Electricians who maintain machines need a switch beside each machine that cuts its supply and can be locked off while they work. The product is an enclosed three-pole rotary isolator, bolted to a wall or frame and turned by hand. It also serves as the machine's emergency switch, so the handle must be red on a yellow ground.

It stands in damp, dusty workshops that are hosed down. An installer fits it alone, wiring it from the front. A slow or hesitant hand must not be able to hold the contacts half closed. If a contact welds, the handle must not be able to show OFF. The enclosure may open only in OFF, and only with a tool. Overload and short-circuit protection is upstream, by 20 A fuses.

| Target or limit | Value |
|---|---|
| Yearly volume | 10,000 |
| Size with handle | at most 170 wide, 230 high, 150 mm deep |
| Mass | at most 2.2 kg |
| Rating | 690 V AC, 50 Hz, 20 A; 5.5 kW motor at 400 V |
| Short circuit | 6 kA behind the fuses |
| Impulse voltage | 6 kV; 5.5 mm clearance |
| Handle | quarter turn, at most 1.5 N m |
| Forced handle, contact welded or handle locked | 4.5 N m without reaching OFF or ON |
| Pull on the closed enclosure in ON, fixings undone | 150 N |
| Padlocks | three, shackles 4 to 8 mm, in OFF only |
| Protection | IP65 closed; terminals finger-safe (IP2X) when open |
| Surroundings | -25 to +40 °C |
| Wall fixing | four M8 bolts on 100 x 100 mm |
| Cables | two M20 glands underneath; wires 1 to 2.5 mm² |
| Earth | M6 ring lugs; all exposed metal bonded |

**Design reasoning**

## What the hand, the arc and the hose ask for

Three cases size the switch.

- **Slow hand.** Making and breaking must be left to springs, not to the operator.
- **Welded contact.** 4.5 N m at the handle must reach the contact as a force that tears it open, or else stop the handle short of OFF.
- **Water jet.** Every hole through the enclosure needs its own seal: cover, cover screws, handle shaft, wall bolts and cables.

The 150 mm depth is the tightest limit, because enclosure, switch and handle all stack up in it.

## Where the switch sits, and how its poles stack

| Choice | Taken | Alternative | Why it loses |
|---|---|---|---|
| Switch position | on the back wall, coupled through the cover | on the cover | six power wires would need slack to lift the cover; now only one earth lead crosses |
| Poles | two to a layer, one each side of a cam | one to a layer | a third 18 mm layer makes 135 + 18 = 153 mm, over the limit |
| Cam drive | 20° of lost motion each way | cam keyed tight to the shaft | the tips would part 30° from ON, before the detent's crest at 45° |
| Box sheet | 1.2 mm steel | 1.5 mm steel | about 0.14 m² of sheet weighs 1.32 kg; 0.3 mm more adds 0.33 kg, giving 2.23 kg |

From the wall, the bracket's top is at 23 mm. Then come a 10 mm base, two 18 mm contact layers, a 13 mm detent layer and a 2.5 mm cap. The cover's face is at 100 mm and the handle's top at 135 mm. The fourth pole place stays empty.

## Contacts that only springs can close

Each pole is a bridge with two silver-nickel tips that lands on two fixed contacts. It opens two gaps of 3.4 mm in series, 6.8 mm in all.

The cam's 11.5 mm radius holds the bridge open. Its flat, 6.7 mm from the axis, lets the bridge close. That flat lies 1.4 mm deeper than the stroke needs, so the follower stands free in ON and the spring alone sets the contact force. The spring's rate is 70,000 x 0.5⁴ / (8 x 3.5³ x 10.5) = 1.2 N/mm, and 4.6 mm of compression gives 5.6 N. After 1 mm of wear 4.4 N is left.

The fixed contact is narrowest at its neck, 4.9 x 2 = 9.8 mm², which carries 2.0 A/mm² at 20 A. The bridge has 16.4 mm² at its peg hole.

## Quick action from a star wheel

Two sprung rollers press into the notches of a four-pointed wheel. Each spring has 80,000 x 1.2⁴ / (8 x 7.8³ x 7.5) = 5.8 N/mm, and goes from 53 to 82 N as the crest lifts its roller 5 mm. The mean torque up to the crest is 2 x 68 N x 5 mm / 0.785 rad = 0.87 N m. The peak is estimated at 1.3 N m.

The tips begin to part when the cam has turned 30.5° from its flat: cos = (6.7 + 2) / 10.1, with a follower nose of 2 mm radius. Lost motion adds 20°, so the shaft is 50° from ON and past the crest. In OFF the same play leaves the cam between 70° and 110° from its flat, and the full radius spans 69° to 111°, so the poles stay fully open.

Arms on the wheel meet stops in the detent housing at both ends of the quarter turn.

The shaft is 8 x 5 mm flat bar. At 4.5 N m its shear stress is about 4500 / (0.23 x 8 x 5²) = 98 MPa. A flat bar needs no key, and plastic hubs sleeve it from the live parts.

## A cover that knows the switch's position

Handle and driver belong to the cover and lift off with it. The driver has two lugs that pass a keyhole in the switch's cap in OFF only. In ON they lie behind its shoulder. The lugs are 4 and 9 mm wide, and a tooth on the locking plate keeps the loose handle to its quarter turn, so the cover goes on one way up.

The cover's screw holes are 8.5 mm for M6, so that the cover can centre itself on the switch. Along the axis the coupling takes 1.6 mm of error either way.

For padlocks, three windows in the red handle's wall line up with three in a yellow ring. They are 120° apart, so a quarter turn leaves each 30° from its nearest neighbour and closed. A thin 4 mm shackle lets the handle's window move 4.5 mm. At an upper window the lever is about 25 mm, so the handle turns about 10°, far short of closing a pole.

The handle's small screw and the switch's two tie screws sit in plastic, so nothing earths them. A plug covers the first, and caps hide the heads and washers of the others, so that no hand can touch them.

## Keeping the jet out

The box's sides fold in to a neck and out again to a lip, which makes a gutter. The cover's skirt hangs outside the lip. Foam 5 mm thick is squeezed to 3.4 mm, or 32%, and four corner tabs stop the cover there however hard the screws are turned.

The screws lie inside the gasket, so each gets a sealing washer. An O-ring seals the driver, a foam sheet the locking plate, and rubber discs the wall bolts.

## Pieces and how they are made at 10,000 a year

| Pieces | Material | Process | What it asks |
|---|---|---|---|
| Body, top and bottom panels | steel DC01 | laser cut, fold, weld, powder coat | one bend radius, mitred corners |
| Cover | steel DC01 | blank, draw, pierce, powder coat | rounded edges and corners |
| Corner tabs; bracket | DC01; galvanised DX51D | progressive die | holes clear of bends |
| Fixed contacts, bridges | brass C260, silver plated | progressive die | constant 2 mm strip |
| Contact tips | AgNi | headed from wire, staked | plain rivet |
| Base, housings, cap, cams | PA6-GF30 V0 | injection moulding | draft, even walls |
| Followers | PBT-GF30 V0 | injection moulding | parting through nose and peg |
| Handle, locking plate, driver, detent wheel | PA6-GF30 | injection moulding | side cores for windows and lugs |
| Sealing washers | PA6 | injection moulding | flat back |
| Handle plug; screw caps | PA6 | injection moulding | close size where they are pressed in |
| Detent blocks | acetal | injection moulding | side core for the roller |
| Detent rollers | sintered steel | press and sinter | plain ring |
| Shaft | 11SMnPb30 | saw and turn drawn bar | stock section |
| Contact springs; detent springs | stainless 301; spring steel | coiling | closed ends, clear of solid |
| Gaskets; wall seals | foam; EPDM | steel-rule die | flat shapes |

Bought: screws, nuts, washers, weld studs, shaft clip, roller axles, O-ring, blanking plugs, and M3.5 terminal screws with captive clamps.

## Building it from the wall outwards

1. Weld panels, tabs and studs to the body and coat it. Fit wall seals and plugs.
2. Build the switch upwards from its base: shaft, then each housing with its cam, contacts and sprung bridges, then detent and cap. Two M4 x 60 screws tie the stack, and a cap is pressed into each.
3. Bolt the bracket to its studs and screw the switch to it from the front.
4. Fit gaskets, locking plate, driver and handle to the cover, and press the plug in over the handle's screw.
5. Connect the earth lead, set OFF and screw on the cover.

## Check against the brief

| Target | Verdict |
|---|---|
| Volume 10,000 | processes chosen for it; not costed |
| Size | met: 150 x 203 x 135 mm, with plugs and handle |
| Mass | met: 1.9 kg |
| 690 V, 20 A, 5.5 kW; 6 kA | to be tested |
| 6 kV; 5.5 mm clearance | open gap 6.8 mm in all; other clearances estimated at about 8 mm; to be tested |
| Quarter turn | met, between stops |
| Red on yellow | met: red handle on a yellow plate 66 mm square |
| Fitted alone, wired from the front | met: 1.9 kg; wall bolts and terminal screws face the cover's opening |
| Opens only in OFF, with a tool | met as drawn, by four screws and the keyhole; the lugs' hold in ON rests on the 150 N test below |
| Slow or hesitant hand | closing is left to springs; missed on opening, where the tips part at the hand's pace |
| 1.5 N m | estimated peak 1.3 N m; to be tested |
| 4.5 N m, contact welded | estimated to stop 39° short of OFF with 660 N on the bridge; to be tested |
| 4.5 N m, handle locked | about 180 N on a shackle in an upper window; to be tested |
| 150 N pull in ON | about 36 MPa in the cap's shoulder; to be tested |
| Three padlocks, 4 to 8 mm, OFF only | met with the cover on: windows 8.5 x 8.4 mm; missed with it off, where the bare shaft can still be turned to ON |
| IP65; IP2X | to be tested; wire funnels narrow to 3.6 mm and screwdriver holes are 6.2 mm |
| -25 to +40 °C | to be tested |
| Wall bolts, glands | met: 8.5 mm holes on 100 x 100; two 20.5 mm holes |
| Wires 1 to 2.5 mm² | clamps bought for this range; pull-out to be tested |
| Earth | met for box, cover and bracket, by M6 studs and a lead; the handle's screw and the tie screws are covered instead; missed for the shaft, which sits in plastic and is bare with the cover off |

What must change:

- With the cover off, the bare shaft can be turned, and so a padlocked machine can be started. A sprung latch in the switch's cap must block the shaft in OFF when the driver lifts out; its strength has to be worked out.
- Past the crest the detent has only an estimated 0.25 N m to spare, so grease and friction matter. A hand on the handle can also hold the tips half parted. The driver needs lost motion on the shaft, so that the detent throws it ahead of the hand; how much has to be worked out, as it brings a welded switch's handle nearer OFF.
- To mend the missed earth, a sprung contact must bond the shaft to the bracket; its force and the fault current it can carry have to be worked out.

Trade-offs I accept:

- The padlocks hold the handle, not the cover. In OFF a tool still opens the box, and the supply terminals behind their guards are live until the supply is isolated upstream.
- The rotor may balance within about 2° of the crest, but there the poles are fully open or fully shut.
- IP65 also depends on the installer's glands and wall bolts.

I haven't yet built these changes into the model that follows, and it can't be released without all three.

design.py (build123d, millimetres) builds the pieces and their assembly, and ends with product, the parts list, where each made piece names the folder of its shop programs. Its other words: bodies: what moves as one, the first standing still; joins: how the copies of a body hold; joints: a tree, each at 0 in the pose drawn; after: joints that move first; holds_by: the pair that keeps a setting, or hand, or load; stops: copies that meet at the end of a range; followers: pushed along until they touch; springs: their two ends; order: each copy with the way it comes from, and how far; show: about six seconds of the product at work; stands: false if it is held, hung or bolted down; mounted: what a wall, door or bench holds; pushed: stays until it is moved on; yearly: how many are made in a year; spec: the ratings, loads, sizes and flows of such a product; tools: tool points with their payload; harnesses: wires and cables with their ends, holds and runs, cut to length. Part 1 of 2:

FILE: design.py
"""Enclosed rotary isolator: a three-pole 20 A cam switch with a padlockable handle, in a steel box."""
from math import cos, radians, sin, sqrt, tan

from build123d import *

# Places are given from the middle of the back wall: x to the right, y up, z out from the wall.

DRAFT, PLAY, ROOT_R = 0.6, 0.2, 0.5
UP, DOWN = (Align.CENTER, Align.CENTER, Align.MIN), (Align.CENTER, Align.CENTER, Align.MAX)
OUTWARD = (Align.MIN, Align.CENTER, Align.MIN)

# Box
WIDTH, HEIGHT, BODY_DEPTH, FRONT = 150, 200, 75, 100
SHEET, BEND_R, SEAM, HEEL = 1.2, 2, 0.05, 10
NECK_INSET, LIP, LIP_Z = 13, 8, 95.4  # rain gutter and gasket seat
WALL_HOLE, WALL_PITCH = 8.5, (100, 100)  # for M8 bolts
WALL_SEAL_D, WALL_SEAL_HOLE, WALL_SEAL_T = 20, 8, 2  # squeezed by the wall bolts' washers
GLAND_HOLE, GLAND_PITCH, GLAND_Z, PLUG_HEAD = 20.5, 50, 35, 3  # EN 62444 M20 x 1.5, underneath
COVER_W, COVER_H, COVER_DEPTH, COVER_EDGE, COVER_CORNER = 148, 198, 13, 2.5, 3.5
COVER_BACK = FRONT - SHEET
GASKET_INSET, GASKET_W, GASKET_T, GASKET_ROUND = 4.5, 7, 5, 3
SCREW_PITCH = (103, 153)
SCREW_HOLE, SCREW_L = 8.5, 10  # the cover centres itself on the switch, and the screws catch only once it is coupled
WASHER_D, WASHER_H, WASHER_SEAT, WASHER_BORE = 18.5, 2.6, 1.2, 6.4
TAB_T, TAB_W, TAB_LEG, TAB_NOSE, TAB_ROUND, TAB_HOLE = 1.5, 18, 20, 9, 3, 8.7
TAB_REACH = WIDTH / 2 - NECK_INSET - SCREW_PITCH[0] / 2
BRACKET_T, BRACKET_L, BRACKET_W, BRACKET_HAT, BRACKET_TOP = 1.5, 121, 48, 90, 23
STUD_PITCH, STUD_L, STUD_HOLE, STUD_FLANGE, FOOT_PITCH, FOOT_NUT_HOLE = (108, 30), 16, 8.2, 0.8, 72, 5.4
BODY_EARTH, SUPPLY_EARTH, COVER_EARTH = (-25, -65), (25, -65), (25, -58)  # M6 for 6.4 lugs
LEAD_L, LEAD_LOOP = 300, [(-62, -40, 25), (-58, 25, 50), (-48, -15, 80), (-30, -55, 88)]  # long enough to set the cover aside
EARTH_FLANGE, RING_LUG_T, SPRING_WASHER_T, WAVE_WASHER_T, NUT_H = 3, 1, 1.5, 0.5, 5.2

# Locking plate and handle; heights are from the cover's face
PLATE, PLATE_H, PLATE_CORNER, PLATE_WALL, PLATE_FLOOR = 66, 5, 3, 2, 3
RING_R, RING_H, DRAIN_PITCH, DRAIN_W, DRAIN_H = 32.5, 18, 25, 3, 0.8
WINDOW_W, WINDOW_H, WINDOW_Z, WINDOW_Y = 8.5, 8.4, 10.3, RING_R * sin(radians(30))
WINDOWS = [(0, WINDOW_Y), (180, -WINDOW_Y), (270, 0)]  # at two, ten and six o'clock: the way each opens, and its offset
BOSS_D, BOSS_L, BOSS_HOLE = 20, 5, 20.5
PLATE_SCREW_PITCH, PLATE_PAD, PLATE_NUT_HOLE = 41, 8, 4.2
SEAL_SIDE, SEAL_T, SEAL_HOLE = 60, 1.5, 9
CUP_R, CUP_WALL, CUP_BOTTOM, CUP_FLOOR = 29.5, 2.2, 3.3, 5.3
RIM_R, RIM_BOTTOM, RIM_TOP = 32.5, 18.5, 24
BAR_PLAN = [(-15, 0), (-6.3, -8.6), (31, -7.4), (31, 7.4), (-6.3, 8.6)]
BAR_CROWN, BAR_DRAFT = [(-16, 34.8), (10, 32.2), (32, 21.5)], 5
EYE_D, EYE_H, EYE_HOLE = 7.5, 0.8, 4
RAMP = [(CUP_BOTTOM, 11, 24), (19, 10.5, 12.5)]  # height, length, width

# Driver, heights from the cover's face
DRIVER_D, JOURNAL_D, DRIVER_NECK, DRIVER_SQUARE = 13, 15, 12, 9
DRIVER_NOSE, DRIVER_STEP, DRIVER_SHOULDER, SOCKET_Z, DRIVER_TOP = -16.5, -1.6, 5, 16, 28
FLANGE_D, FLANGE_T, FLANGE_TOP = 23, 2.4, -BOSS_L - PLAY
TOOTH_AT, TOOTH_ARC, OVERTRAVEL = 105, 60, 0.5  # a tooth of the locking plate keeps the driver to its quarter turn
LUG_R, LUG_H, LUG_LEAD, LUGS = 9.7, 3, 1.2, [(90, 4), (270, 9)]  # with that tooth, unlike widths let the cover on one way up only
FUNNEL, FUNNEL_L = (10, 8, 2.4), 2.5
HANDLE_SCREW_SEAT, HANDLE_PLUG_Z = 30, 32

# Switch stack
SWITCH_W, SWITCH_CORNER, WALL = 62, 3, 2
BASE_L, BASE_H, LAYER, DETENT_H, END_WALL, NUT_SEAT = 84, 10, 18, 13, 2.5, 8
TIE_PITCH, TIE_L, TIE_HOLE, TIE_BOSS, SPIGOT_D, SPIGOT_H = 43, 60, 4.3, 9, 6.8, 1
LAYER_Z = [BRACKET_TOP + BASE_H + n * LAYER for n in range(2)]
DETENT_Z = LAYER_Z[-1] + LAYER
CAP_Z = DETENT_Z + DETENT_H
FLOAT = 1.6  # the welded box may set the cover so much nearer to the switch, or further off
TURRET_R, TURRET_CEILING, KEYHOLE_PLAY = 10.3, FRONT + DRIVER_NOSE + LUG_H + FLOAT - CAP_Z, 0.6
SHAFT_W, SHAFT_T, SHAFT_EDGE, SHAFT_ROOM = 8, 5, 0.5, 9.3  # bright flat bar, EN 10278
SHAFT_L, SHAFT_POINT, SHAFT_Z = 70, 4.4, BRACKET_TOP + END_WALL + PLAY
GROOVE_D, GROOVE_W, GROOVE_Z = 4, 0.75, 6.5  # for a DIN 6799 clip
HUB_D, HUB_BORE, HUB_SLOT = 13, 13.3, (SHAFT_W + 0.1, SHAFT_T + 0.1, SHAFT_EDGE)
SPRING_SEAT, SPRING_LEAD = SWITCH_W / 2 - WALL, 0.8

# One pole, x from the shaft
POLE_Z = (LAYER + WALL) / 2
CAM_R, CAM_T, CAM_ROUND, STROKE, FREE_TRAVEL = 11.5, 12, 4, 3.4, 1.4
CAM_FLAT = CAM_R - STROKE - FREE_TRAVEL
CAM_LAG = 20  # degrees each way: the poles make and break only after the detent has passed its crest
CONTACT_X, CONTACT_T, CONTACT_H = 12.5, 2, LAYER - WALL - PLAY
TIP_D, TIP_H, TIP_CROWN, TIP_Y, TIP_EDGE = 4, 0.8, 0.15, 8, 3.5
RIVET_D, RIVET_HOLE, TAIL_D, TAIL_H = 2, 2.1, 3, 0.6
BRIDGE_L, BRIDGE_W, BRIDGE_T, BRIDGE_ROUND, BRIDGE_HOLE = 2 * (TIP_Y + TIP_EDGE), 11, CONTACT_T, 2, 2.8
BRIDGE_X = CONTACT_X + CONTACT_T + 2 * TIP_H + STROKE
FOLLOWER_T, FOLLOWER_H, FOLLOWER_L, PEG_L = 4, CONTACT_H - PLAY, 16.5, 7
CHAMBER_Y = (4, 12)
CONTACT_SPRING = dict(wire=0.5, outer=4, active_coils=10.5, free_length=15.5, fitted_length=SPRING_SEAT - BRIDGE_X - BRIDGE_T)

# Terminals for 1 to 2.5 mm2: screws face the cover, wires come straight from above and below
TERMINAL_OFFSET, TERMINAL_W, TERMINAL_END, NECK_RISE = 8, 8.5, 4.9, 3
TERMINAL_M, TERMINAL_PITCH, TERMINAL_L, TERMINAL_NECK, COLLAR_H = 3.5, 0.6, 9, (2.8, 1.5), 1.5
CLAMP_W, CLAMP_T, CLAMP_ROOF, CLAMP_RIB, CLAMP_HOLE = 9.6, 1.2, 0.65, 0.2, 3.1
CELL_W, CELL_L, TUNNEL_W, TOOL_HOLE, GUARD_H = 10.2, 9, 8, 6.2, 6  # the hole passes a size 2 screwdriver, but no finger or screw head
ENTRY_W, ENTRY_H, ENTRY_L, ENTRY_FLARE = 9.4, 3.6, 5.5, 7  # IP2X, IEC 60529
BLADE_X, SEAT_Z, TERMINAL_Y = CONTACT_X + CONTACT_T / 2, WALL + CONTACT_H / 2, (SWITCH_W + CELL_L) / 2
TERMINALS, ENTRIES = ([(side * BLADE_X + TERMINAL_OFFSET, end * y) for side in (1, -1) for end in (1, -1)]
                      for y in (TERMINAL_Y, TERMINAL_Y + (CELL_L + ENTRY_L) / 2))
TUNNELS = [(-x, -y) for x, y in TERMINALS]
ROWS = (2 * (BLADE_X + TERMINAL_OFFSET + WALL) + CELL_W, SWITCH_W + 2 * (CELL_L + WALL))

# Detent, greased; it lies on a diagonal of the stack, x along that from the shaft
THROW, DIAGONAL = 90, 45
NOTCH_R, CREST_R, CREST_ROUND, FLANK_R, ARM_R, ARM_W, ARM_T = 7, 13, 1, 9.2, 16, 6, 4
ROLLER_D, ROLLER_BORE, ROLLER_L, AXLE_D, AXLE_L = 7, 2.1, 6, 2, 10
BLOCK_W, BLOCK_H, BLOCK_NOSE, BLOCK_FACE, BLOCK_SEAT, BLOCK_END = 13, DETENT_H - WALL - 2 * PLAY, 2.8, 0.5, 5.8, 16  # from the axle
GUIDE_X, GUIDE_T, BUTTRESS_X, DETENT_SEAT, SPRING_ROOM = 11.5, 2.6, 14.2, 36, 9.5
BLOCK_Z = (DETENT_H + WALL) / 2
FLANK = RadiusArc((NOTCH_R, 0), Vector(CREST_R, 0).rotate(Axis.Z, THROW / 2), -FLANK_R).edge()
ROLLER_X = FLANK.arc_center.X + sqrt((FLANK_R + ROLLER_D / 2) ** 2 - FLANK.arc_center.Y ** 2)
DETENT_SPRING = dict(wire=1.2, outer=9, active_coils=7.5, free_length=28, fitted_length=DETENT_SEAT - ROLLER_X - BLOCK_SEAT)


def between(x0, x1, y0, y1):
    return [(x0, y0), (x1, y0), (x1, y1), (x0, y1)]


def upright(part):
    """The faces along z, which take draft."""
    return part.faces().filter_by(lambda face: abs(face.normal_at().Z) < 1e-6)


def folded_side(length):
    """One side of the box, along x, its outer face on y = 0: heel, wall, ledge, neck and lip.
    Its mitred ends meet the next side's at their inner edges, for an outside corner weld."""
    ledge, outer = BODY_DEPTH - SHEET, BEND_R + SHEET
    with BuildLine(Plane.YZ.offset(-length / 2)) as inside:
        FilletPolyline((HEEL, SHEET), (SHEET, SHEET), (SHEET, ledge), (NECK_INSET, ledge), (NECK_INSET, LIP_Z), (NECK_INSET - LIP, LIP_Z),
                       radius=[BEND_R, BEND_R, outer, outer])
    with BuildPart() as mitres:  # the dressed beads that fill the corners are left out
        with BuildSketch():
            Polygon((SEAM - length / 2, 0), (length / 2 - SEAM, 0), (0, length / 2 - SEAM))
        extrude(amount=FRONT)
    skin = Shell.extrude(Wire(inside.line.edges()), (length, 0, 0)) & mitres.part
    return Solid.thicken(Shell(skin.faces()), SHEET)


def make_body():
    side = folded_side(HEIGHT)
    with BuildPart() as body:
        with BuildSketch():
            Rectangle(WIDTH - 2 * HEEL, HEIGHT - 2 * (HEEL + SEAM))
        extrude(amount=SHEET)
        with GridLocations(*WALL_PITCH, 2, 2):
            Hole(WALL_HOLE / 2)
        with PolarLocations(WIDTH / 2, 2):
            add(side, rotation=(0, 0, 90))
    return body.part


def make_top_panel():
    return folded_side(WIDTH)


def make_bottom_panel():
    with BuildPart() as panel:
        add(folded_side(WIDTH))
        with Locations(Plane.XZ * Pos(0, GLAND_Z)), GridLocations(GLAND_PITCH, 0, 2, 1):
            Hole(GLAND_HOLE / 2)
    return panel.part


def cover_form(inset, depth=COVER_DEPTH):
    """The cover's outside, or with an inset its inside; the face is on z = 0."""
    with BuildPart() as form:
        with BuildSketch(Plane.XY.offset(-depth)):
            RectangleRounded(COVER_W - 2 * inset, COVER_H - 2 * inset, COVER_CORNER - inset)
        extrude(amount=depth - inset)
        fillet(edges().group_by(Axis.Z)[-1], COVER_EDGE - inset)
    return form.part


def make_cover():
    with BuildPart() as cover:
        add(cover_form(0))
        add(cover_form(SHEET), mode=Mode.SUBTRACT)
        with GridLocations(*SCREW_PITCH, 2, 2):
            Hole(SCREW_HOLE / 2)
        Hole(BOSS_HOLE / 2)
        with GridLocations(PLATE_SCREW_PITCH, 0, 2, 1):
            Hole(PLATE_NUT_HOLE / 2)
    return cover.part


def make_cover_gasket():
    """At its free thickness; the lip squeezes it by a third."""
    with BuildPart() as gasket:
        with BuildSketch():
            RectangleRounded(WIDTH - 2 * GASKET_INSET, HEIGHT - 2 * GASKET_INSET, GASKET_ROUND)
            RectangleRounded(WIDTH - 2 * (GASKET_INSET + GASKET_W), HEIGHT - 2 * (GASKET_INSET + GASKET_W), GASKET_ROUND, mode=Mode.SUBTRACT)
        extrude(amount=GASKET_T)
    return gasket.part


def make_corner_tab():
    """Carries a cover nut, and stops the cover when the gasket is squeezed by a third."""
    with BuildPart() as tab:
        with BuildSketch(Plane.XZ):
            Polygon(between(-TAB_NOSE, TAB_REACH, -TAB_LEG, 0))
            Polygon(between(-TAB_NOSE, TAB_REACH - TAB_T, -TAB_LEG, -TAB_T), mode=Mode.SUBTRACT)
            fillet(vertices().sort_by_distance((TAB_REACH - TAB_T, -TAB_T))[0], TAB_T)
            fillet(vertices().sort_by_distance((TAB_REACH, 0))[0], 2 * TAB_T)
        extrude(amount=TAB_W / 2, both=True)
        fillet(edges().filter_by(Axis.Z).group_by(Axis.X)[0], TAB_ROUND)
        Hole(TAB_HOLE / 2)
    return tab.part


def make_mounting_bracket():
    t, foot, hat, top = BRACKET_T, BRACKET_L / 2, BRACKET_HAT / 2, BRACKET_TOP - SHEET
    with BuildPart() as bracket:
        with BuildSketch(Plane.XZ):
            with BuildLine():
                FilletPolyline((0, top), (hat, top), (hat, t), (foot, t), radius=[2 * t, t])
                FilletPolyline((0, top - t), (hat - t, top - t), (hat - t, 0), (foot, 0), radius=[t, 2 * t])
                Line((foot, 0), (foot, t))
                mirror(about=Plane.YZ)
            make_face()
        extrude(amount=BRACKET_W / 2, both=True)
        with GridLocations(*STUD_PITCH, 2, 2):
            Hole(STUD_HOLE / 2)
        with GridLocations(FOOT_PITCH, 0, 2, 1):
            Hole(FOOT_NUT_HOLE / 2)
    return bracket.part


def make_sealing_washer():
    with BuildPart() as washer:
        with BuildSketch(Plane.XZ):
            Polygon((WASHER_BORE / 2, 0), (WASHER_D / 2, 0), (WASHER_D / 2, 0.9), (7.2, WASHER_H), (6.1, WASHER_H), (6.1, WASHER_SEAT),
                    (WASHER_BORE / 2, WASHER_SEAT))
            fillet(vertices().filter_by(lambda v: v.X > 7 and v.Y > 0), 1)
        revolve()
    return washer.part


def shackle_window(angle, aside, length=17):
    """An opening for a padlock's shackle of 4 to 8; those of handle and ring line up in OFF only."""
    with BuildPart() as window:
        with BuildSketch(Plane.YZ.offset(RING_R / 2)), Locations((aside, WINDOW_Z)):
            RectangleRounded(WINDOW_W, WINDOW_H, 1)
        extrude(amount=length, taper=-DRAFT)
    return window.part.rotate(Axis.Z, angle)


def make_locking_plate():
    with BuildPart() as plate:
        with BuildSketch():
            RectangleRounded(PLATE, PLATE, PLATE_CORNER)
        extrude(amount=PLATE_H, taper=1)
        fillet(edges().group_by(Axis.Z)[-1], 0.8)
        with BuildSketch():
            RectangleRounded(PLATE - 2 * PLATE_WALL, PLATE - 2 * PLATE_WALL, 1)
        extrude(amount=PLATE_H - PLATE_WALL, mode=Mode.SUBTRACT)
        Hole(RING_R - PLATE_WALL / 2)
        under, bore = PLATE_FLOOR - PLATE_WALL, JOURNAL_D / 2 + 0.12
        with BuildSketch(Plane.XZ):  # ring, floor and the boss in which the driver and its O-ring run
            Polygon((bore + 0.07, -BOSS_L), (BOSS_D / 2 - 0.1, -BOSS_L), (BOSS_D / 2, under), (RING_R - 0.3, under), (RING_R, PLATE_FLOOR),
                    (RING_R - 0.2, RING_H), (CUP_R + 0.5, RING_H), (CUP_R + 0.3, PLATE_FLOOR), (DRIVER_NECK / 2 + PLAY, PLATE_FLOOR),
                    (DRIVER_NECK / 2 + PLAY, under), (bore, under))
            chamfer(vertices().sort_by_distance((bore, -BOSS_L))[0], 0.5)
            fillet(vertices().sort_by_distance((CUP_R, PLATE_FLOOR))[0], ROOT_R)
        revolve()
        with BuildSketch(Plane.XZ.rotated((0, 0, TOOTH_AT))):  # stop tooth
            Polygon((bore + 0.2, FLANGE_TOP - FLANGE_T), (BOSS_D / 2 - 0.15, FLANGE_TOP - FLANGE_T), (BOSS_D / 2 - 0.1, -BOSS_L), (bore + 0.15, 1 - BOSS_L))
        revolve(revolution_arc=TOOTH_ARC)
        with GridLocations(PLATE_SCREW_PITCH, 0, 2, 1):
            Cylinder(PLATE_PAD / 2, under, align=UP)  # stops for the gasket
            with Locations((0, 0, PLATE_FLOOR)):
                CounterSinkHole(1.7, 3.36, counter_sink_angle=90)
        with GridLocations(DRAIN_PITCH, PLATE, 2, 2):
            Box(DRAIN_W, 3 * PLATE_WALL, DRAIN_H, align=UP, mode=Mode.SUBTRACT)
        add([shackle_window(*window) for window in WINDOWS], mode=Mode.SUBTRACT)
    return plate.part


def pointer_bar(inset):
    """The bar of the handle, or with an inset the hollow under it."""
    with BuildPart() as bar:
        with BuildSketch(Plane.XY.offset(CUP_BOTTOM)):
            Polygon(BAR_PLAN)
            if inset:
                offset(amount=-inset, kind=Kind.INTERSECTION)
        extrude(amount=35, taper=BAR_DRAFT)
        with BuildSketch(Plane.XZ):
            with BuildLine():
                crown = ThreePointArc([(x, z - inset) for x, z in BAR_CROWN])
                Polyline(crown @ 1, (BAR_CROWN[-1][0], 0), (BAR_CROWN[0][0], 0), crown @ 0)
            make_face()
        extrude(amount=CUP_R, both=True, mode=Mode.INTERSECT)
        if not inset:
            fillet(faces().filter_by(GeomType.CYLINDER).edges().sort_by(Axis.X)[:-1], 1)
        for z, length, width in RAMP:  # a ramp at each side of the hub
            with BuildSketch(Plane.XY.offset(z)):
                Rectangle(length - 2 * inset, width - 2 * inset)
        loft(ruled=True)
        tail = CUP_R - (CUP_WALL + inset) / 2
        Cone(tail + 0.4, tail - 0.2, 40, rotation=(0, 0, 180), align=UP, mode=Mode.INTERSECT)
    return bar.part


def make_handle():
    inside, flat = CUP_R - CUP_WALL, DRIVER_SQUARE / 2 + 0.03
    with BuildPart() as hollow:
        add(pointer_bar(CUP_WALL))
        with BuildSketch(Plane.XY.offset(SOCKET_Z)):
            Polygon(between(-flat - CUP_WALL, DRIVER_NECK / 2 + CUP_WALL, -CUP_R / 2, CUP_R / 2))
        extrude(amount=20, taper=-DRAFT, mode=Mode.SUBTRACT)
        with BuildSketch(Plane.XY.offset(DRIVER_SHOULDER)):  # fits the driver's three flats one way only
            Polygon(between(-flat, DRIVER_NECK / 2, -flat, flat))
        extrude(amount=DRIVER_TOP - DRIVER_SHOULDER, taper=DRAFT)
    with BuildPart() as handle:
        with BuildSketch(Plane.XZ):
            Polygon((0, CUP_BOTTOM), (CUP_R - 0.2, CUP_BOTTOM), (CUP_R, RIM_TOP - 2.6), (RIM_R - 1.6, RIM_TOP - 2.6), (RIM_R - 1.5, RIM_BOTTOM),
                    (RIM_R, RIM_BOTTOM), (RIM_R - 0.1, RIM_TOP), (inside + 0.1, RIM_TOP), (inside - 0.2, CUP_FLOOR), (0, CUP_FLOOR))
            fillet(vertices().sort_by_distance((RIM_R, RIM_TOP))[0], 2)
            fillet(vertices().sort_by_distance((inside, RIM_TOP))[0], 0.6)
        revolve()
        add(pointer_bar(0))
        fillet(edges().filter_by_position(Axis.Z, CUP_FLOOR - 0.01, CUP_FLOOR + 0.01), ROOT_R)
        add(hollow.part, mode=Mode.SUBTRACT)
        with Locations((0, 0, HANDLE_SCREW_SEAT)):
            Hole(1.25)
            Cone(2.4, 2.5, 5, align=UP, mode=Mode.SUBTRACT)
        with Locations((-PLATE_SCREW_PITCH / 2, 0, CUP_FLOOR)):  # eye in the floor, ahead of the pointer
            Cylinder(EYE_D / 2, EYE_H, align=UP)
            Hole(EYE_HOLE / 2)
        add([shackle_window(*window) for window in WINDOWS], mode=Mode.SUBTRACT)
    return handle.part


def make_handle_plug():
    """Pressed in over the handle's screw, which nothing earths."""
    with BuildPart() as plug:
        Cone(2.46, 2.5, 1.9, align=UP)
    return plug.part


def lugs(section, radius):
    """Both lugs of the driver, or their slots; section lists the heights, and what each side gains there."""
    with BuildPart() as pair:
        for angle, width in LUGS:
            with BuildSketch(Plane.YZ.rotated((0, 0, angle))):
                Polygon([(side * (width / 2 + gain), z) for side in (1, -1) for z, gain in section[::side]])
            extrude(amount=2 * radius)
        Cylinder(radius, FRONT, mode=Mode.INTERSECT)
    return pair.part


def make_driver():
    """Couples handle and shaft. In ON its lugs lie behind the cap's shoulder and hold the cover shut."""
    lean, parting, socket = tan(radians(DRAFT)), FLANGE_TOP - FLANGE_T, SHAFT_Z + SHAFT_L + FLOAT + PLAY - FRONT
    with BuildPart() as driver:
        with BuildSketch(Plane.XZ):
            Polygon((0, DRIVER_NOSE), (DRIVER_D / 2 - 0.1, DRIVER_NOSE), (DRIVER_D / 2, parting), (JOURNAL_D / 2, parting),
                    (JOURNAL_D / 2, FLANGE_TOP), (JOURNAL_D / 2 - 0.04, DRIVER_STEP), (DRIVER_NECK / 2, DRIVER_STEP),
                    (DRIVER_NECK / 2 - lean * (DRIVER_TOP - DRIVER_STEP), DRIVER_TOP), (0, DRIVER_TOP))
            chamfer(vertices().sort_by_distance((DRIVER_D / 2, DRIVER_NOSE))[0], 0.4)
        revolve()
        with BuildSketch(Plane.XZ.rotated((0, 0, TOOTH_AT + TOOTH_ARC + THROW + OVERTRAVEL))):  # flange, with a gap for the stop tooth
            Polygon(between(DRIVER_D / 2, FLANGE_D / 2, parting, FLANGE_TOP))
        revolve(revolution_arc=360 - TOOTH_ARC - THROW - 2 * OVERTRAVEL)
        with Locations((0, 0, DRIVER_SHOULDER)), PolarLocations(DRIVER_SQUARE / 2, 3, 90, 270):
            Box(3, DRIVER_NECK, DRIVER_TOP, rotation=(0, -DRAFT, 0), align=OUTWARD, mode=Mode.SUBTRACT)
        with Locations((0, 0, DRIVER_NOSE)):
            add(lugs([(0, -LUG_LEAD), (1.5 * LUG_LEAD, 0), (LUG_H, 0)], LUG_R))
        with BuildSketch(Plane.XY.offset(socket)):  # a quarter turn out of step, it won't go on the shaft
            RectangleRounded(SHAFT_W + 0.1, SHAFT_T + 0.04, SHAFT_EDGE)
        extrude(amount=socket - DRIVER_NOSE, dir=(0, 0, -1), taper=-DRAFT, mode=Mode.SUBTRACT)
        for z, size in ((0, FUNNEL), (FUNNEL_L, HUB_SLOT)):  # lead-in
            with BuildSketch(Plane.XY.offset(DRIVER_NOSE + z)):
                RectangleRounded(*size)
        loft(mode=Mode.SUBTRACT)
        with BuildSketch(Plane.XZ):  # core, and the screw's blind pilot hole
            Polygon((0, socket), (2.3, socket), (1.9, SOCKET_Z + 0.5), (0, SOCKET_Z + 0.5))
            Polygon((0, DRIVER_TOP - 9), (0.84, DRIVER_TOP - 9), (0.93, DRIVER_TOP), (0, DRIVER_TOP))
        revolve(mode=Mode.SUBTRACT)
    return driver.part


def make_shaft():
    lead = SHAFT_T - SHAFT_POINT / 2
    with BuildPart() as shaft:
        with BuildSketch():
            RectangleRounded(SHAFT_W, SHAFT_T, SHAFT_EDGE)
        extrude(amount=SHAFT_L)
        with BuildSketch(Plane.XZ):
            Polygon(between(GROOVE_D / 2, SHAFT_T, GROOVE_Z, GROOVE_Z + GROOVE_W))
            Polygon((SHAFT_T, SHAFT_L - lead), (SHAFT_T, SHAFT_L), (SHAFT_POINT / 2, SHAFT_L))
            Polygon((SHAFT_POINT / 2, 0), (SHAFT_T, 0), (SHAFT_T, lead))
        revolve(mode=Mode.SUBTRACT)
    return shaft.part


def stacked(tray, height):
    """Gives a drafted tray its tie holes, spigots on top, sockets underneath, and the bore for a hub."""
    with BuildPart() as housing:
        add(tray)
        with GridLocations(0, TIE_PITCH, 1, 2):
            Cylinder(SPIGOT_D / 2, height + SPIGOT_H, align=UP)
            Cylinder(SPIGOT_D / 2 + 0.1, SPIGOT_H + PLAY, align=UP, mode=Mode.SUBTRACT)
            Cone(TIE_HOLE / 2, TIE_HOLE / 2 + 0.2, height + SPIGOT_H, align=UP, mode=Mode.SUBTRACT)
        Hole(HUB_BORE / 2)
    return housing.part


def make_switch_base():
    with BuildPart() as base:
        with BuildSketch():
            RectangleRounded(SWITCH_W, SWITCH_W, SWITCH_CORNER)
            RectangleRounded(BASE_L, 16, 4)
        extrude(amount=END_WALL)
        with BuildSketch():
            RectangleRounded(SWITCH_W, SWITCH_W, SWITCH_CORNER)
            RectangleRounded(2 * SPRING_SEAT, 2 * SPRING_SEAT, SWITCH_CORNER - WALL, mode=Mode.SUBTRACT)
            with PolarLocations(TIE_PITCH / 2, 2, 90):
                RegularPolygon(5.4, 6, major_radius=False, rotation=30)
        extrude(amount=BASE_H)
        add(ring(SHAFT_ROOM + 2 * WALL, SHAFT_ROOM, BASE_H - 1.5))  # the shaft's end stands in it
        draft(upright(base), Plane.XY, DRAFT)
        with GridLocations(0, TIE_PITCH, 1, 2):
            Cylinder(SPIGOT_D / 2, BASE_H + SPIGOT_H, align=UP)
            Hole(TIE_HOLE / 2)
        with BuildSketch(), GridLocations(0, TIE_PITCH, 1, 2):
            RegularPolygon(3.6, 6, major_radius=False)  # for an ISO 10511 M4 lock nut
        extrude(amount=NUT_SEAT, taper=DRAFT, mode=Mode.SUBTRACT)
        with GridLocations(FOOT_PITCH, 0, 2, 1):
            Hole(TIE_HOLE / 2)
    return base.part


def wire_entry(x, y, length=ENTRY_L + 1):
    """The funnel that leads a wire onto a terminal's seat."""
    out = Vector(0, y).normalized()
    with BuildPart() as entry:
        with BuildSketch(Plane(Vector(x, y, SEAT_Z + ENTRY_H / 2 + 0.1) + out * CELL_L / 2, (1, 0, 0), out)):
            RectangleRounded(ENTRY_W, ENTRY_H, ROOT_R)
        extrude(amount=length, taper=-ENTRY_FLARE)
    return entry.part


def spring_ramps(seat, top, depth, width):
    """Lead-ins down which two opposed springs slide to their seats."""
    with BuildPart() as ramps:
        with BuildSketch(Plane.XZ):
            Polygon((seat, top - depth), (seat + SPRING_LEAD, top), (seat, top))
            mirror(about=Plane.YZ)
        extrude(amount=width / 2, both=True)
    return ramps.part


def make_contact_housing():
    """Takes a pole on each side of the cam: supply terminals above, load terminals below, each in a closed cell.
    The next housing is turned half round, so that its tunnels lie over these screws."""
    guide, slot = FOLLOWER_T / 2 + PLAY, CONTACT_T + 0.1
    back = BLADE_X - slot / 2
    with BuildPart() as tray:
        with BuildSketch():
            RectangleRounded(SWITCH_W, SWITCH_W, 1)
            Rectangle(*ROWS)
        extrude(amount=LAYER)
        with Locations(TERMINALS):
            Box(CELL_W + 2 * WALL, CELL_L + 2 * ENTRY_L, LAYER - WALL, align=UP)
        with BuildSketch(Plane.XY.offset(WALL)):
            Polygon(between(0, CONTACT_X - WALL, 0, SPRING_SEAT))  # coring round the tie boss
            Circle(CAM_R + 0.5 + WALL, mode=Mode.SUBTRACT)
            Rectangle(WALL, SWITCH_W, mode=Mode.SUBTRACT)
            with Locations((0, TIE_PITCH / 2)):
                Circle(TIE_BOSS / 2, mode=Mode.SUBTRACT)
            offset(amount=-ROOT_R, kind=Kind.INTERSECTION)
            offset(amount=ROOT_R)
            Polygon(between(0, SPRING_SEAT, 0, guide))  # follower's slot
            Polygon(between(BRIDGE_X - STROKE - FREE_TRAVEL + PLAY, BRIDGE_X + BRIDGE_T + 0.5, 0, CHAMBER_Y[1]))  # bridge's way
            Polygon(between(back, SPRING_SEAT, *CHAMBER_Y))  # arc chamber
            Polygon(between(back, SPRING_SEAT, CHAMBER_Y[1] + WALL, SPRING_SEAT))  # coring beside the blade
            Polygon(between(back, back + slot, TIP_Y, SPRING_SEAT))  # blade's slot
            with Locations((CONTACT_X, TIP_Y)):
                Rectangle(2 * (TAIL_H + PLAY), TAIL_D + 2 * PLAY)  # room for the rivet's tail
            mirror(about=Plane.YZ)
            mirror(about=Plane.XZ)
            Circle(CAM_R + 0.5)
            with Locations(TERMINALS):
                Polygon(between(-TERMINAL_OFFSET - slot / 2, CELL_W / 2, -CELL_L / 2, CELL_L / 2))
            with Locations(TUNNELS):
                RectangleRounded(TUNNEL_W, CELL_L, ROOT_R)
        extrude(amount=LAYER, mode=Mode.SUBTRACT)
        with Locations((0, 0, SEAT_Z + NECK_RISE - 1)), GridLocations(2 * BLADE_X, SWITCH_W - WALL, 2, 2):
            Box(slot, WALL, LAYER, align=UP, mode=Mode.SUBTRACT)  # the contact's neck straddles what is left
        with Locations(TERMINALS), GridLocations(CELL_W - 1.5, 0, 2, 1):
            Box(1.5, CELL_L, SEAT_Z - CONTACT_T - 0.05, align=UP)  # ribs take the screwdriver's push
        with PolarLocations(SPRING_SEAT - 0.8, 2):
            Box(1, 2 * guide, POLE_Z - CONTACT_SPRING["outer"] / 2 - 0.1, align=OUTWARD)  # spring's cradle
        draft(upright(tray), Plane.XY.offset(WALL), DRAFT)
        add([wire_entry(*at) for at in TERMINALS], mode=Mode.SUBTRACT)
        with BuildSketch(), Locations(ENTRIES):
            RectangleRounded(CELL_W, WALL, ROOT_R)  # coring under the funnels
        extrude(amount=SEAT_Z - END_WALL, taper=DRAFT, mode=Mode.SUBTRACT)
        add(spring_ramps(SPRING_SEAT, LAYER, 4, 2 * guide), mode=Mode.SUBTRACT)
        with Locations(TUNNELS):
            Hole(TOOL_HOLE / 2)
    return stacked(tray.part, LAYER)


def make_detent_housing():
    """Its floor roofs the terminals, with a guarded hole over each screw."""
    guide, stop = BLOCK_W / 2 + PLAY, ARM_W / 2 / sin(radians(THROW / 2))
    with BuildSketch() as guides:  # for the blocks; their slanted ends stop the wheel's arms
        Polygon((GUIDE_X, guide), (DETENT_SEAT, guide), (DETENT_SEAT, guide + GUIDE_T), (guide + GUIDE_T + stop, guide + GUIDE_T),
                (GUIDE_X, GUIDE_X - stop))
        Polygon(between(BUTTRESS_X, BUTTRESS_X + WALL, guide, SPRING_SEAT))  # props the stop against the wall
        mirror(about=Plane.YZ)
        mirror(about=Plane.XZ)
    with BuildPart() as tray:
        with BuildSketch():
            RectangleRounded(SWITCH_W, SWITCH_W, 1)
            RectangleRounded(*ROWS, ROOT_R)
        extrude(amount=WALL)
        with BuildSketch(), Locations(TERMINALS + TUNNELS):
            RectangleRounded(TOOL_HOLE + 3, TOOL_HOLE + 6, 1.5)
        extrude(amount=GUARD_H)
        with BuildSketch():
            RectangleRounded(SWITCH_W, SWITCH_W, SWITCH_CORNER)
            Rectangle(2 * (DETENT_SEAT + GUIDE_T), 2 * SWITCH_W, rotation=DIAGONAL, mode=Mode.INTERSECT)
        extrude(amount=DETENT_H)
        with BuildSketch(Plane.XY.offset(WALL)):
            RectangleRounded(2 * SPRING_SEAT, 2 * SPRING_SEAT, SWITCH_CORNER - WALL)
            Rectangle(2 * DETENT_SEAT, 2 * SWITCH_W, rotation=DIAGONAL, mode=Mode.INTERSECT)
            add(guides.sketch, rotation=DIAGONAL, mode=Mode.SUBTRACT)
            with GridLocations(0, TIE_PITCH, 1, 2):
                Circle(TIE_BOSS / 2, mode=Mode.SUBTRACT)
            fillet(vertices().filter_by(lambda v: abs(max(abs(v.X), abs(v.Y)) - SPRING_SEAT) < 1e-6 and Vector(v).length < DETENT_SEAT), ROOT_R)
        extrude(amount=DETENT_H, mode=Mode.SUBTRACT)
        draft(upright(tray), Plane.XY.offset(BLOCK_Z), DRAFT)
        add(spring_ramps(DETENT_SEAT, DETENT_H, 1.2, SPRING_ROOM), rotation=(0, 0, DIAGONAL), mode=Mode.SUBTRACT)
        with Locations(TERMINALS + TUNNELS):
            Cone(TOOL_HOLE / 2, TOOL_HOLE / 2 + 0.1, GUARD_H, align=UP, mode=Mode.SUBTRACT)
    return stacked(tray.part, DETENT_H)


def make_switch_cap():
    with BuildPart() as cap:
        with BuildSketch():
            RectangleRounded(SWITCH_W, SWITCH_W, SWITCH_CORNER)
        extrude(amount=END_WALL, taper=DRAFT)
        Cone(TURRET_R + 2.4, TURRET_R + 2.2, TURRET_CEILING + END_WALL, align=UP)
        Cone(TURRET_R + 0.1, TURRET_R, TURRET_CEILING, align=UP, mode=Mode.SUBTRACT)
        with Locations((0, 0, TURRET_CEILING)):  # the driver's lugs pass in OFF only
            Hole(DRIVER_D / 2 + 0.4)
            add(lugs([(0, KEYHOLE_PLAY), (1, KEYHOLE_PLAY), (END_WALL, KEYHOLE_PLAY + 1)], TURRET_R - 0.1), mode=Mode.SUBTRACT)
        with GridLocations(0, TIE_PITCH, 1, 2):
            Cylinder(SPIGOT_D / 2 + 0.1, SPIGOT_H, align=UP, mode=Mode.SUBTRACT)
            Hole(TIE_HOLE / 2)
    return cap.part


def make_screw_cap():
    """Hides a tie screw's head and washer, which nothing earths; its peg is pressed into the screw's socket."""
    seat = WAVE_WASHER_T + 4
    with BuildPart() as cap:
        with BuildSketch(Plane.XZ):
            Polygon((0, seat - 1.8), (1.5, seat - 1.8), (1.55, seat), (4.7, seat), (4.75, PLAY), (5.9, PLAY), (5.8, seat + 1.2), (0, seat + 1.2))
        revolve()
    return cap.part


def hub(length, parting):
    """The sleeve that insulates the shaft and runs in a housing's floor; it narrows both ways from the parting."""
    with BuildPart() as sleeve:
        with BuildSketch(Plane.XZ):
            Polygon((0, 0.05), (HUB_D / 2 - 0.08, 0.05), (HUB_D / 2, parting), (HUB_D / 2 - 0.08, length), (0, length))
        revolve()
    return sleeve.part


def make_cam():
    """Its full radius holds both bridges open, its flats let them close. The shaft drives it by two ridges in its bore, with
    lost motion: it is forced round to open the poles, and runs ahead under the contact springs as they close."""
    with BuildPart() as cam:
        with BuildSketch(Plane.XY.offset(POLE_Z)):
            Circle(CAM_R)
            Rectangle(3 * CAM_R, 2 * CAM_FLAT, mode=Mode.INTERSECT)
            fillet(vertices().filter_by(lambda v: abs(v.Y) > 1), CAM_ROUND)
        extrude(amount=CAM_T / 2, taper=DRAFT)
        mirror(about=Plane.XY.offset(POLE_Z))
        add(hub(LAYER - 0.05, POLE_Z))
        with BuildSketch(Plane.XY.offset(POLE_Z)):
            Circle(SHAFT_ROOM / 2)
            with PolarLocations(SHAFT_T / 2 / cos(radians(CAM_LAG)), 2, 90):
                Polygon((0, 0), *[(SHAFT_W * tan(radians(CAM_LAG)), y) for y in (-SHAFT_W, SHAFT_W)], mode=Mode.SUBTRACT)
            fillet(vertices().filter_by(lambda v: min(abs(v.X), abs(v.Y)) > 1), 0.3)
            with PolarLocations(8, 2):
                SlotOverall(8, 2.6, rotation=90)
        extrude(amount=POLE_Z, both=True, taper=-DRAFT, mode=Mode.SUBTRACT)
    return cam.part


def detent_star():
    """Four pointed arches: a roller can rest only in a notch."""
    with BuildSketch() as star:
        with BuildLine(), PolarLocations(0, 360 // THROW, DIAGONAL):
            add([FLANK, FLANK.mirror(Plane.XZ)])
        make_face()
        fillet(vertices().filter_by(lambda v: Vector(v).length > NOTCH_R + 1), CREST_ROUND)
    return star.sketch


def make_detent_wheel():
    """Its arms meet the housing's stops in OFF and ON."""
    with BuildPart() as wheel:
        with BuildSketch(Plane.XY.offset(BLOCK_Z)):
            add(detent_star())
        extrude(amount=BLOCK_H / 2)
        with BuildSketch(Plane.XY.offset(BLOCK_Z)):
            RectangleRounded(2 * ARM_R, ARM_W, ROOT_R, rotation=DIAGONAL - THROW / 2)
        extrude(amount=ARM_T / 2)
        draft(upright(wheel), Plane.XY.offset(BLOCK_Z), DRAFT)
        mirror(about=Plane.XY.offset(BLOCK_Z))
        add(hub(BLOCK_Z + BLOCK_H / 2, BLOCK_Z))
        with BuildSketch(Plane.XY.offset(BLOCK_Z)):
            RectangleRounded(*HUB_SLOT)
            with PolarLocations(8.5, 360 // THROW):
                Circle(1.7)
        extrude(amount=BLOCK_Z, both=True, taper=-DRAFT, mode=Mode.SUBTRACT)
    return wheel.part


def roller_pocket(length=ROLLER_D):
    with BuildPart() as pocket:
        with BuildSketch(Plane.ZY.offset(-ROLLER_D / 2 - 2 * PLAY)):
            RectangleRounded(ROLLER_L + PLAY, ROLLER_D + 3 * PLAY, ROOT_R)
        extrude(amount=length, taper=-DRAFT)
    return pocket.part


def make_detent_block():
    """Carries a roller; the origin is the middle of its axle."""
    with BuildPart() as block:
        with BuildSketch():
            Circle(BLOCK_NOSE)
            Polygon(between(0, BLOCK_FACE, -BLOCK_NOSE, BLOCK_NOSE))
            Polygon(between(BLOCK_FACE, BLOCK_END, -BLOCK_W / 2, BLOCK_W / 2))
            Polygon(between(BLOCK_SEAT, BLOCK_END, -SPRING_ROOM / 2, SPRING_ROOM / 2), mode=Mode.SUBTRACT)
        extrude(amount=BLOCK_H / 2)
        draft(upright(block), Plane.XY, DRAFT)
        mirror(about=Plane.XY)
        with BuildSketch(Plane.YZ.offset(BLOCK_SEAT - 1)):
            Circle(3)
        extrude(amount=2.5, taper=10)
        add(roller_pocket(), mode=Mode.SUBTRACT)
        Hole(AXLE_D / 2 - 0.02)
    return block.part


def make_detent_roller():
    return ring(ROLLER_D, ROLLER_BORE, ROLLER_L)


def make_follower():
    """A fork with a peg for bridge and spring. The origin is the tip of the nose."""
    seat = BRIDGE_X - CAM_R
    with BuildPart() as follower:
        with BuildSketch():
            Polygon(between(0, FOLLOWER_L, -FOLLOWER_T / 2, FOLLOWER_T / 2))
            full_round(edges().sort_by(Axis.X)[0])
        extrude(amount=FOLLOWER_H / 2, both=True)
        with BuildSketch(Plane.XZ):
            Polygon(between(seat, FOLLOWER_L, -BRIDGE_W / 2 - 0.1, BRIDGE_W / 2 + 0.1))
        extrude(amount=FOLLOWER_T, both=True, mode=Mode.SUBTRACT)
        with BuildSketch(Plane.YZ.offset(seat)):
            Circle(BRIDGE_HOLE / 2 - 0.1)
        extrude(amount=PEG_L)
    return follower.part


def make_bridge():
    with BuildPart() as bridge:
        with BuildSketch():
            RectangleRounded(BRIDGE_L, BRIDGE_W, BRIDGE_ROUND)
        extrude(amount=BRIDGE_T)
        Hole(BRIDGE_HOLE / 2)
        with GridLocations(2 * TIP_Y, 0, 2, 1):
            Hole(RIVET_HOLE / 2)
    return bridge.part


def terminal_seat(hand):
    """The face under the wire, on a fixed contact; hand is 1 or -1."""
    return Pos(hand * (TERMINAL_Y - TIP_Y), 0, CONTACT_T / 2 + TERMINAL_OFFSET) * Plane.ZX.location


def blade_outline():
    """The corners (x, y, radius) of a fixed contact's blade, from one end of its bend round to the other; the tip is at the origin."""
    near, far = (TERMINAL_Y - TIP_Y + side * TERMINAL_W / 2 for side in (-1, 1))
    half, heel = CONTACT_H / 2, SPRING_SEAT - TIP_Y - 0.1
    return [(far, CONTACT_T), (far, half, 1), (-TIP_EDGE, half, 1), (-TIP_EDGE, -half, 1), (heel, -half, 1), (heel, NECK_RISE, 0.9),
            (near, NECK_RISE, 0.9), (near, CONTACT_T)]


def make_right_contact():
    t, back, seat = CONTACT_T, -CONTACT_T / 2 - TERMINAL_OFFSET, terminal_seat(1)
    with BuildPart() as contact:
        with BuildSketch():
            Polygon([corner[:2] for corner in blade_outline()])
            for x, y, radius in (corner for corner in blade_outline() if len(corner) == 3):
                fillet(vertices().sort_by_distance((x, y))[0], radius)
            Circle(RIVET_HOLE / 2, mode=Mode.SUBTRACT)
        extrude(amount=t)
        with BuildSketch(Plane(seat * Plane.XZ.location)):
            with BuildLine():
                outer, inner = (CenterArc((back + 2 * t, t), r, 180, 90) for r in (2 * t, t))
                Polyline(outer @ 1, (TERMINAL_END, -t), (TERMINAL_END, 0), inner @ 1)
                Line(inner @ 0, outer @ 0)
            make_face()
        extrude(amount=TERMINAL_W / 2, both=True)
        with Locations(seat):
            Cylinder((TERMINAL_M + t) / 2, t + COLLAR_H, align=DOWN)
            Hole(TERMINAL_M / 2)
    return contact.part


def make_left_contact():
    return make_right_contact().mirror(Plane.YZ)


def contact_rivet(length):
    """A crowned head on z = 0, its shank below."""
    with BuildPart() as rivet:
        with BuildSketch(Plane.XZ):
            with BuildLine():
                Polyline((0, TIP_H), (0, -length), (RIVET_D / 2, -length), (RIVET_D / 2, 0), (TIP_D / 2, 0), (TIP_D / 2, TIP_H - TIP_CROWN))
                TangentArc((0, TIP_H), (TIP_D / 2, TIP_H - TIP_CROWN), tangent=(1, 0))
            make_face()
        revolve()
    return rivet.part


def make_contact_tip():
    """A contact rivet, as staked in blade or bridge."""
    with BuildPart() as tip:
        add(contact_rivet(CONTACT_T))
        Cylinder(RIVET_HOLE / 2, CONTACT_T, align=DOWN)
        with Locations((0, 0, -CONTACT_T)):
            Cylinder(TAIL_D / 2, TAIL_H, align=DOWN)
    return tip.part


def make_plate_gasket():
    """At its free thickness; the locking plate squeezes it by a third."""
    with BuildPart() as gasket:
        with BuildSketch():
            RectangleRounded(SEAL_SIDE, SEAL_SIDE, GASKET_ROUND)
        extrude(amount=SEAL_T)
        Hole(BOSS_HOLE / 2)
        with GridLocations(PLATE_SCREW_PITCH, 0, 2, 1):
            Hole(SEAL_HOLE / 2)
    return gasket.part


def ring(outer, bore, length):
    with BuildPart() as part:
        Cylinder(outer / 2, length, align=UP)
        Hole(bore / 2)
    return part.part


def make_wall_seal():
    return ring(WALL_SEAL_D, WALL_SEAL_HOLE, WALL_SEAL_T)


def coil(spring):
    return ring(spring["outer"], spring["outer"] - 2 * spring["wire"], spring["fitted_length"])


def make_contact_spring():
    return coil(CONTACT_SPRING)


def make_detent_spring():
    return coil(DETENT_SPRING)


# Bought parts
def pan_screw(d, length, head_d, head_h):
    with BuildPart() as screw:
        with BuildSketch(Plane.XZ):
            with BuildLine():
                Polyline((0, head_h), (0, -length), (0.4 * d, -length), (d / 2, 0.1 * d - length), (d / 2, 0), (head_d / 2, 0), (head_d / 2, 0.45 * head_h))
                TangentArc((0, head_h), (head_d / 2, 0.45 * head_h), tangent=(1, 0))
            make_face()
        revolve()
        with BuildSketch(Plane.XZ, Plane.YZ):
            Polygon((-0.15 * d, 0.35 * head_h), (0.15 * d, 0.35 * head_h), (0.5 * d, head_h), (-0.5 * d, head_h))
        extrude(amount=0.12 * d, both=True, mode=Mode.SUBTRACT)
    return screw.part


def make_terminal_screw():
    """Its thread is rolled after the clamp is on, so the clamp is captive on the neck and rises with it."""
    neck_d, neck_l = TERMINAL_NECK
    with BuildPart() as screw:
        add(pan_screw(TERMINAL_M, TERMINAL_L, 7, 2.6))
        with Locations((0, 0, -neck_l)):
            add(ring(2 * TERMINAL_M, neck_d, neck_l), mode=Mode.SUBTRACT)
    return screw.part


def make_wire_clamp():
    """A roof that gathers a wire toward the screw on either side, with ribs that bite it and a lead-in at each end."""
    ridge, eave, end = TERMINAL_M / 2, CLAMP_W / 2, TERMINAL_W / 2
    with BuildPart() as clamp:
        for x, z, rib in ((-eave, 0, 0.01), (-ridge, CLAMP_ROOF, CLAMP_RIB), (ridge, CLAMP_ROOF, CLAMP_RIB), (eave, 0, 0.01)):
            with BuildSketch(Plane.YZ.offset(x)), Locations((0, z)):
                ribs = [(y + step, -rib * (step == 0)) for y in (-2.3, 2.3) for step in (-0.5, 0, 0.5)]
                Polygon((-end, CLAMP_T), (-end, 0.7), (1 - end, 0), *ribs, (end - 1, 0), (end, 0.7), (end, CLAMP_T))
        loft(ruled=True)
        Hole(CLAMP_HOLE / 2)
    return clamp.part


def make_plate_screw():
    with BuildPart() as screw:
        Cone(1.5, 3.36, 1.86, align=DOWN)
        Cylinder(1.5, 8, align=DOWN)
        with BuildSketch():
            RegularPolygon(1, 6, major_radius=False)
        extrude(amount=-1.3, mode=Mode.SUBTRACT)
    return screw.part


def hex_nut(d, across, height):
    with BuildPart() as nut:
        with BuildSketch():
            RegularPolygon(across / 2, 6, major_radius=False)
        extrude(amount=height)
        Hole(d / 2)
    return nut.part


def make_tie_screw():
    with BuildPart() as screw:
        Cylinder(3.5, 4, align=UP)
        Cylinder(2, TIE_L, align=DOWN)
        with BuildSketch(Plane.XY.offset(4)):
            RegularPolygon(1.5, 6, major_radius=False)
        extrude(amount=-2.2, mode=Mode.SUBTRACT)
    return screw.part


def make_tie_nut():
    with BuildPart() as nut:
        add([hex_nut(4, 7, 3.2), ring(6.6, 4, 5)])
    return nut.part


def clinch_nut(d, shank, outer, height):
    with BuildPart() as nut:
        Cylinder(outer / 2, height, align=UP)
        Cylinder(shank / 2, 0.9, align=DOWN)
        Hole(d / 2)
    return nut.part


def make_blind_nut():
    with BuildPart() as nut:
        Cylinder(6.35 / 2, 2, align=UP)
        Cylinder(3.84 / 2, 8.5, align=UP)
        Cylinder(PLATE_NUT_HOLE / 2 + 0.05, 0.9, align=DOWN)  # shank and clinching ring as one
        Hole(1.5, 5.3)
    return nut.part


def weld_stud(flange_d, flange_h):
    with BuildPart() as stud:
        Cylinder(flange_d / 2, flange_h, align=UP)
        Cylinder(3, STUD_L, align=UP)
    return stud.part


def make_blanking_plug():
    with BuildPart() as plug:
        Cylinder(12.5, PLUG_HEAD, align=DOWN)
        Cylinder(10, 9, align=UP)
        Cylinder(7.5, 9, align=UP, mode=Mode.SUBTRACT)
        with Locations((0, 0, -PLUG_HEAD)):
            Box(14, 2, 3, mode=Mode.SUBTRACT)
    return plug.part


def make_shaft_clip():
    with BuildPart() as clip:
        add(ring(9, GROOVE_D, 0.7))
        Box(6, 3.3, 0.7, align=OUTWARD, mode=Mode.SUBTRACT)
    return clip.part


# Places
BOX = Location((0, 0, HEIGHT / 2 + PLUG_HEAD), (90, 0, 0))
FACE, FLIP, RADIAL = BOX * Pos(0, 0, FRONT), Rot(180, 0, 0), Plane.YZ.location


def grid(x, y, z):
    return [BOX * Pos(i, j, z) for i in sorted({-x / 2, x / 2}) for j in sorted({-y / 2, y / 2})]


def point(place, x=0, y=0, z=0):
    return [round(v, 3) for v in (place * Pos(x, y, z)).position]


def way(place, x=0, y=0, z=0):
    return point(Rot(*place.orientation), x, y, z)


def copies(name, *numbers):
    return [f"{name}-{n}" for n in numbers]

HOUSINGS = [BOX * Location((0, 0, z), 180 * n) for n, z in enumerate(LAYER_Z)]
POLE_PLACES = [(HOUSINGS[0], -1), (HOUSINGS[0], 1), (HOUSINGS[1], 1)]  # housing and side; the fourth place stays empty
POLES = [at * Location((0, 0, POLE_Z), 90 - 90 * side) for at, side in POLE_PLACES]
BLOCKS = [BOX * Location((0, 0, DETENT_Z + BLOCK_Z), DIAGONAL + angle) * Pos(ROLLER_X, 0, 0) for angle in (0, 180)]
LIFT = detent_star().bounding_box().max.X + ROLLER_D / 2 - ROLLER_X
CONTACTS = [(at * Pos(side * BLADE_X - CONTACT_T / 2, hand * TIP_Y, SEAT_Z) * RADIAL, hand) for at, side in POLE_PLACES for hand in (1, -1)]
FIXED_TIPS = [at * Pos(CONTACT_X + CONTACT_T, side * hand * TIP_Y, SEAT_Z - POLE_Z) * RADIAL
              for at, (_, side) in zip(POLES, POLE_PLACES) for hand in (1, -1)]
BRIDGES = [pole * Pos(BRIDGE_X, 0, 0) * RADIAL for pole in POLES]
TABS = [at * Rot(0, 0, 180 * (at.position.X < 0)) for at in grid(*SCREW_PITCH, COVER_BACK)]
STUDS, FEET, TIES = grid(*STUD_PITCH, SHEET), grid(FOOT_PITCH, 0, BRACKET_TOP + END_WALL), grid(0, TIE_PITCH, CAP_Z + END_WALL)
EARTHS = [BOX * Pos(*BODY_EARTH, SHEET), BOX * Pos(*COVER_EARTH, COVER_BACK) * FLIP, BOX * Pos(*SUPPLY_EARTH, SHEET)]
EARTH_WASHERS = [at * Pos(0, 0, EARTH_FLANGE + lug) for at, lug in zip(EARTHS, (RING_LUG_T, RING_LUG_T, 0))]
GLANDS = [at * Pos(0, -HEIGHT / 2, 0) * Rot(-90, 0, 0) for at in grid(GLAND_PITCH, 0, GLAND_Z)]

if __name__ == "__main__":
    tab, washer, nut = make_corner_tab(), ring(14, 6.4, SPRING_WASHER_T), hex_nut(6, 10, NUT_H)
    housing, cam, tip, right, left = make_contact_housing(), make_cam(), make_contact_tip(), make_right_contact(), make_left_contact()
    assembly = Compound(children=[
        BOX * make_body(),  # Body-1
        BOX * Location((0, HEIGHT / 2, 0), 180) * make_top_panel(),  # Top panel-1
        BOX * Pos(0, -HEIGHT / 2, 0) * make_bottom_panel(),  # Bottom panel-1
        *[at * tab for at in TABS],  # Corner tab
        *[at * Pos(0, 0, -TAB_T) * FLIP * clinch_nut(6, TAB_HOLE, 11, 4) for at in TABS],  # Cover nut
        *[at * weld_stud(7.5, STUD_FLANGE) for at in STUDS],  # Mounting stud
        *[at * weld_stud(14, EARTH_FLANGE) for at in EARTHS],  # Earth stud
        *[at * washer for at in EARTH_WASHERS],  # Earth washer
        *[at * Pos(0, 0, SPRING_WASHER_T) * nut for at in EARTH_WASHERS],  # Earth nut
        *[at * make_wall_seal() for at in grid(*WALL_PITCH, SHEET)],  # Wall seal
        *[at * make_blanking_plug() for at in GLANDS],  # Blanking plug
        *[at * Pos(0, 0, SHEET) * hex_nut(20, 26, 6) for at in GLANDS],  # Plug nut
        BOX * Pos(0, 0, SHEET) * make_mounting_bracket(),  # Mounting bracket-1
        *[at * Pos(0, 0, BRACKET_T) * washer for at in STUDS],  # Bracket washer
        *[at * Pos(0, 0, BRACKET_T + SPRING_WASHER_T) * nut for at in STUDS],  # Bracket nut
        *[at * FLIP * clinch_nut(4, FOOT_NUT_HOLE, 7.9, 2) for at in grid(FOOT_PITCH, 0, BRACKET_TOP - BRACKET_T)],  # Switch nut
        *[at * ring(9, 4.3, WAVE_WASHER_T) for at in FEET + TIES],  # Switch washer
        *[at * Pos(0, 0, WAVE_WASHER_T) * pan_screw(4, 8, 8, 3.1) for at in FEET],  # Switch screw
        BOX * Pos(0, 0, BRACKET_TOP) * make_switch_base(),  # Switch base-1
        BOX * Pos(0, 0, SHAFT_Z) * make_shaft(),  # Shaft-1
        BOX * Pos(0, 0, SHAFT_Z + GROOVE_Z) * make_shaft_clip(),  # Shaft clip-1
        *[at * housing for at in HOUSINGS],  # Contact housing
        *[BOX * Location((0, 0, z), -CAM_LAG) * cam for z in LAYER_Z],  # Cam
        *[at * right for at, hand in CONTACTS if hand > 0],  # Right contact
        *[at * left for at, hand in CONTACTS if hand < 0],  # Left contact
        *[at * tip for at in FIXED_TIPS],  # Contact tip
        *[at * Pos(y, 0, 0) * FLIP * tip for at in BRIDGES for y in (TIP_Y, -TIP_Y)],  # Contact tip
        *[at * terminal_seat(hand) * make_wire_clamp() for at, hand in CONTACTS],  # Wire clamp
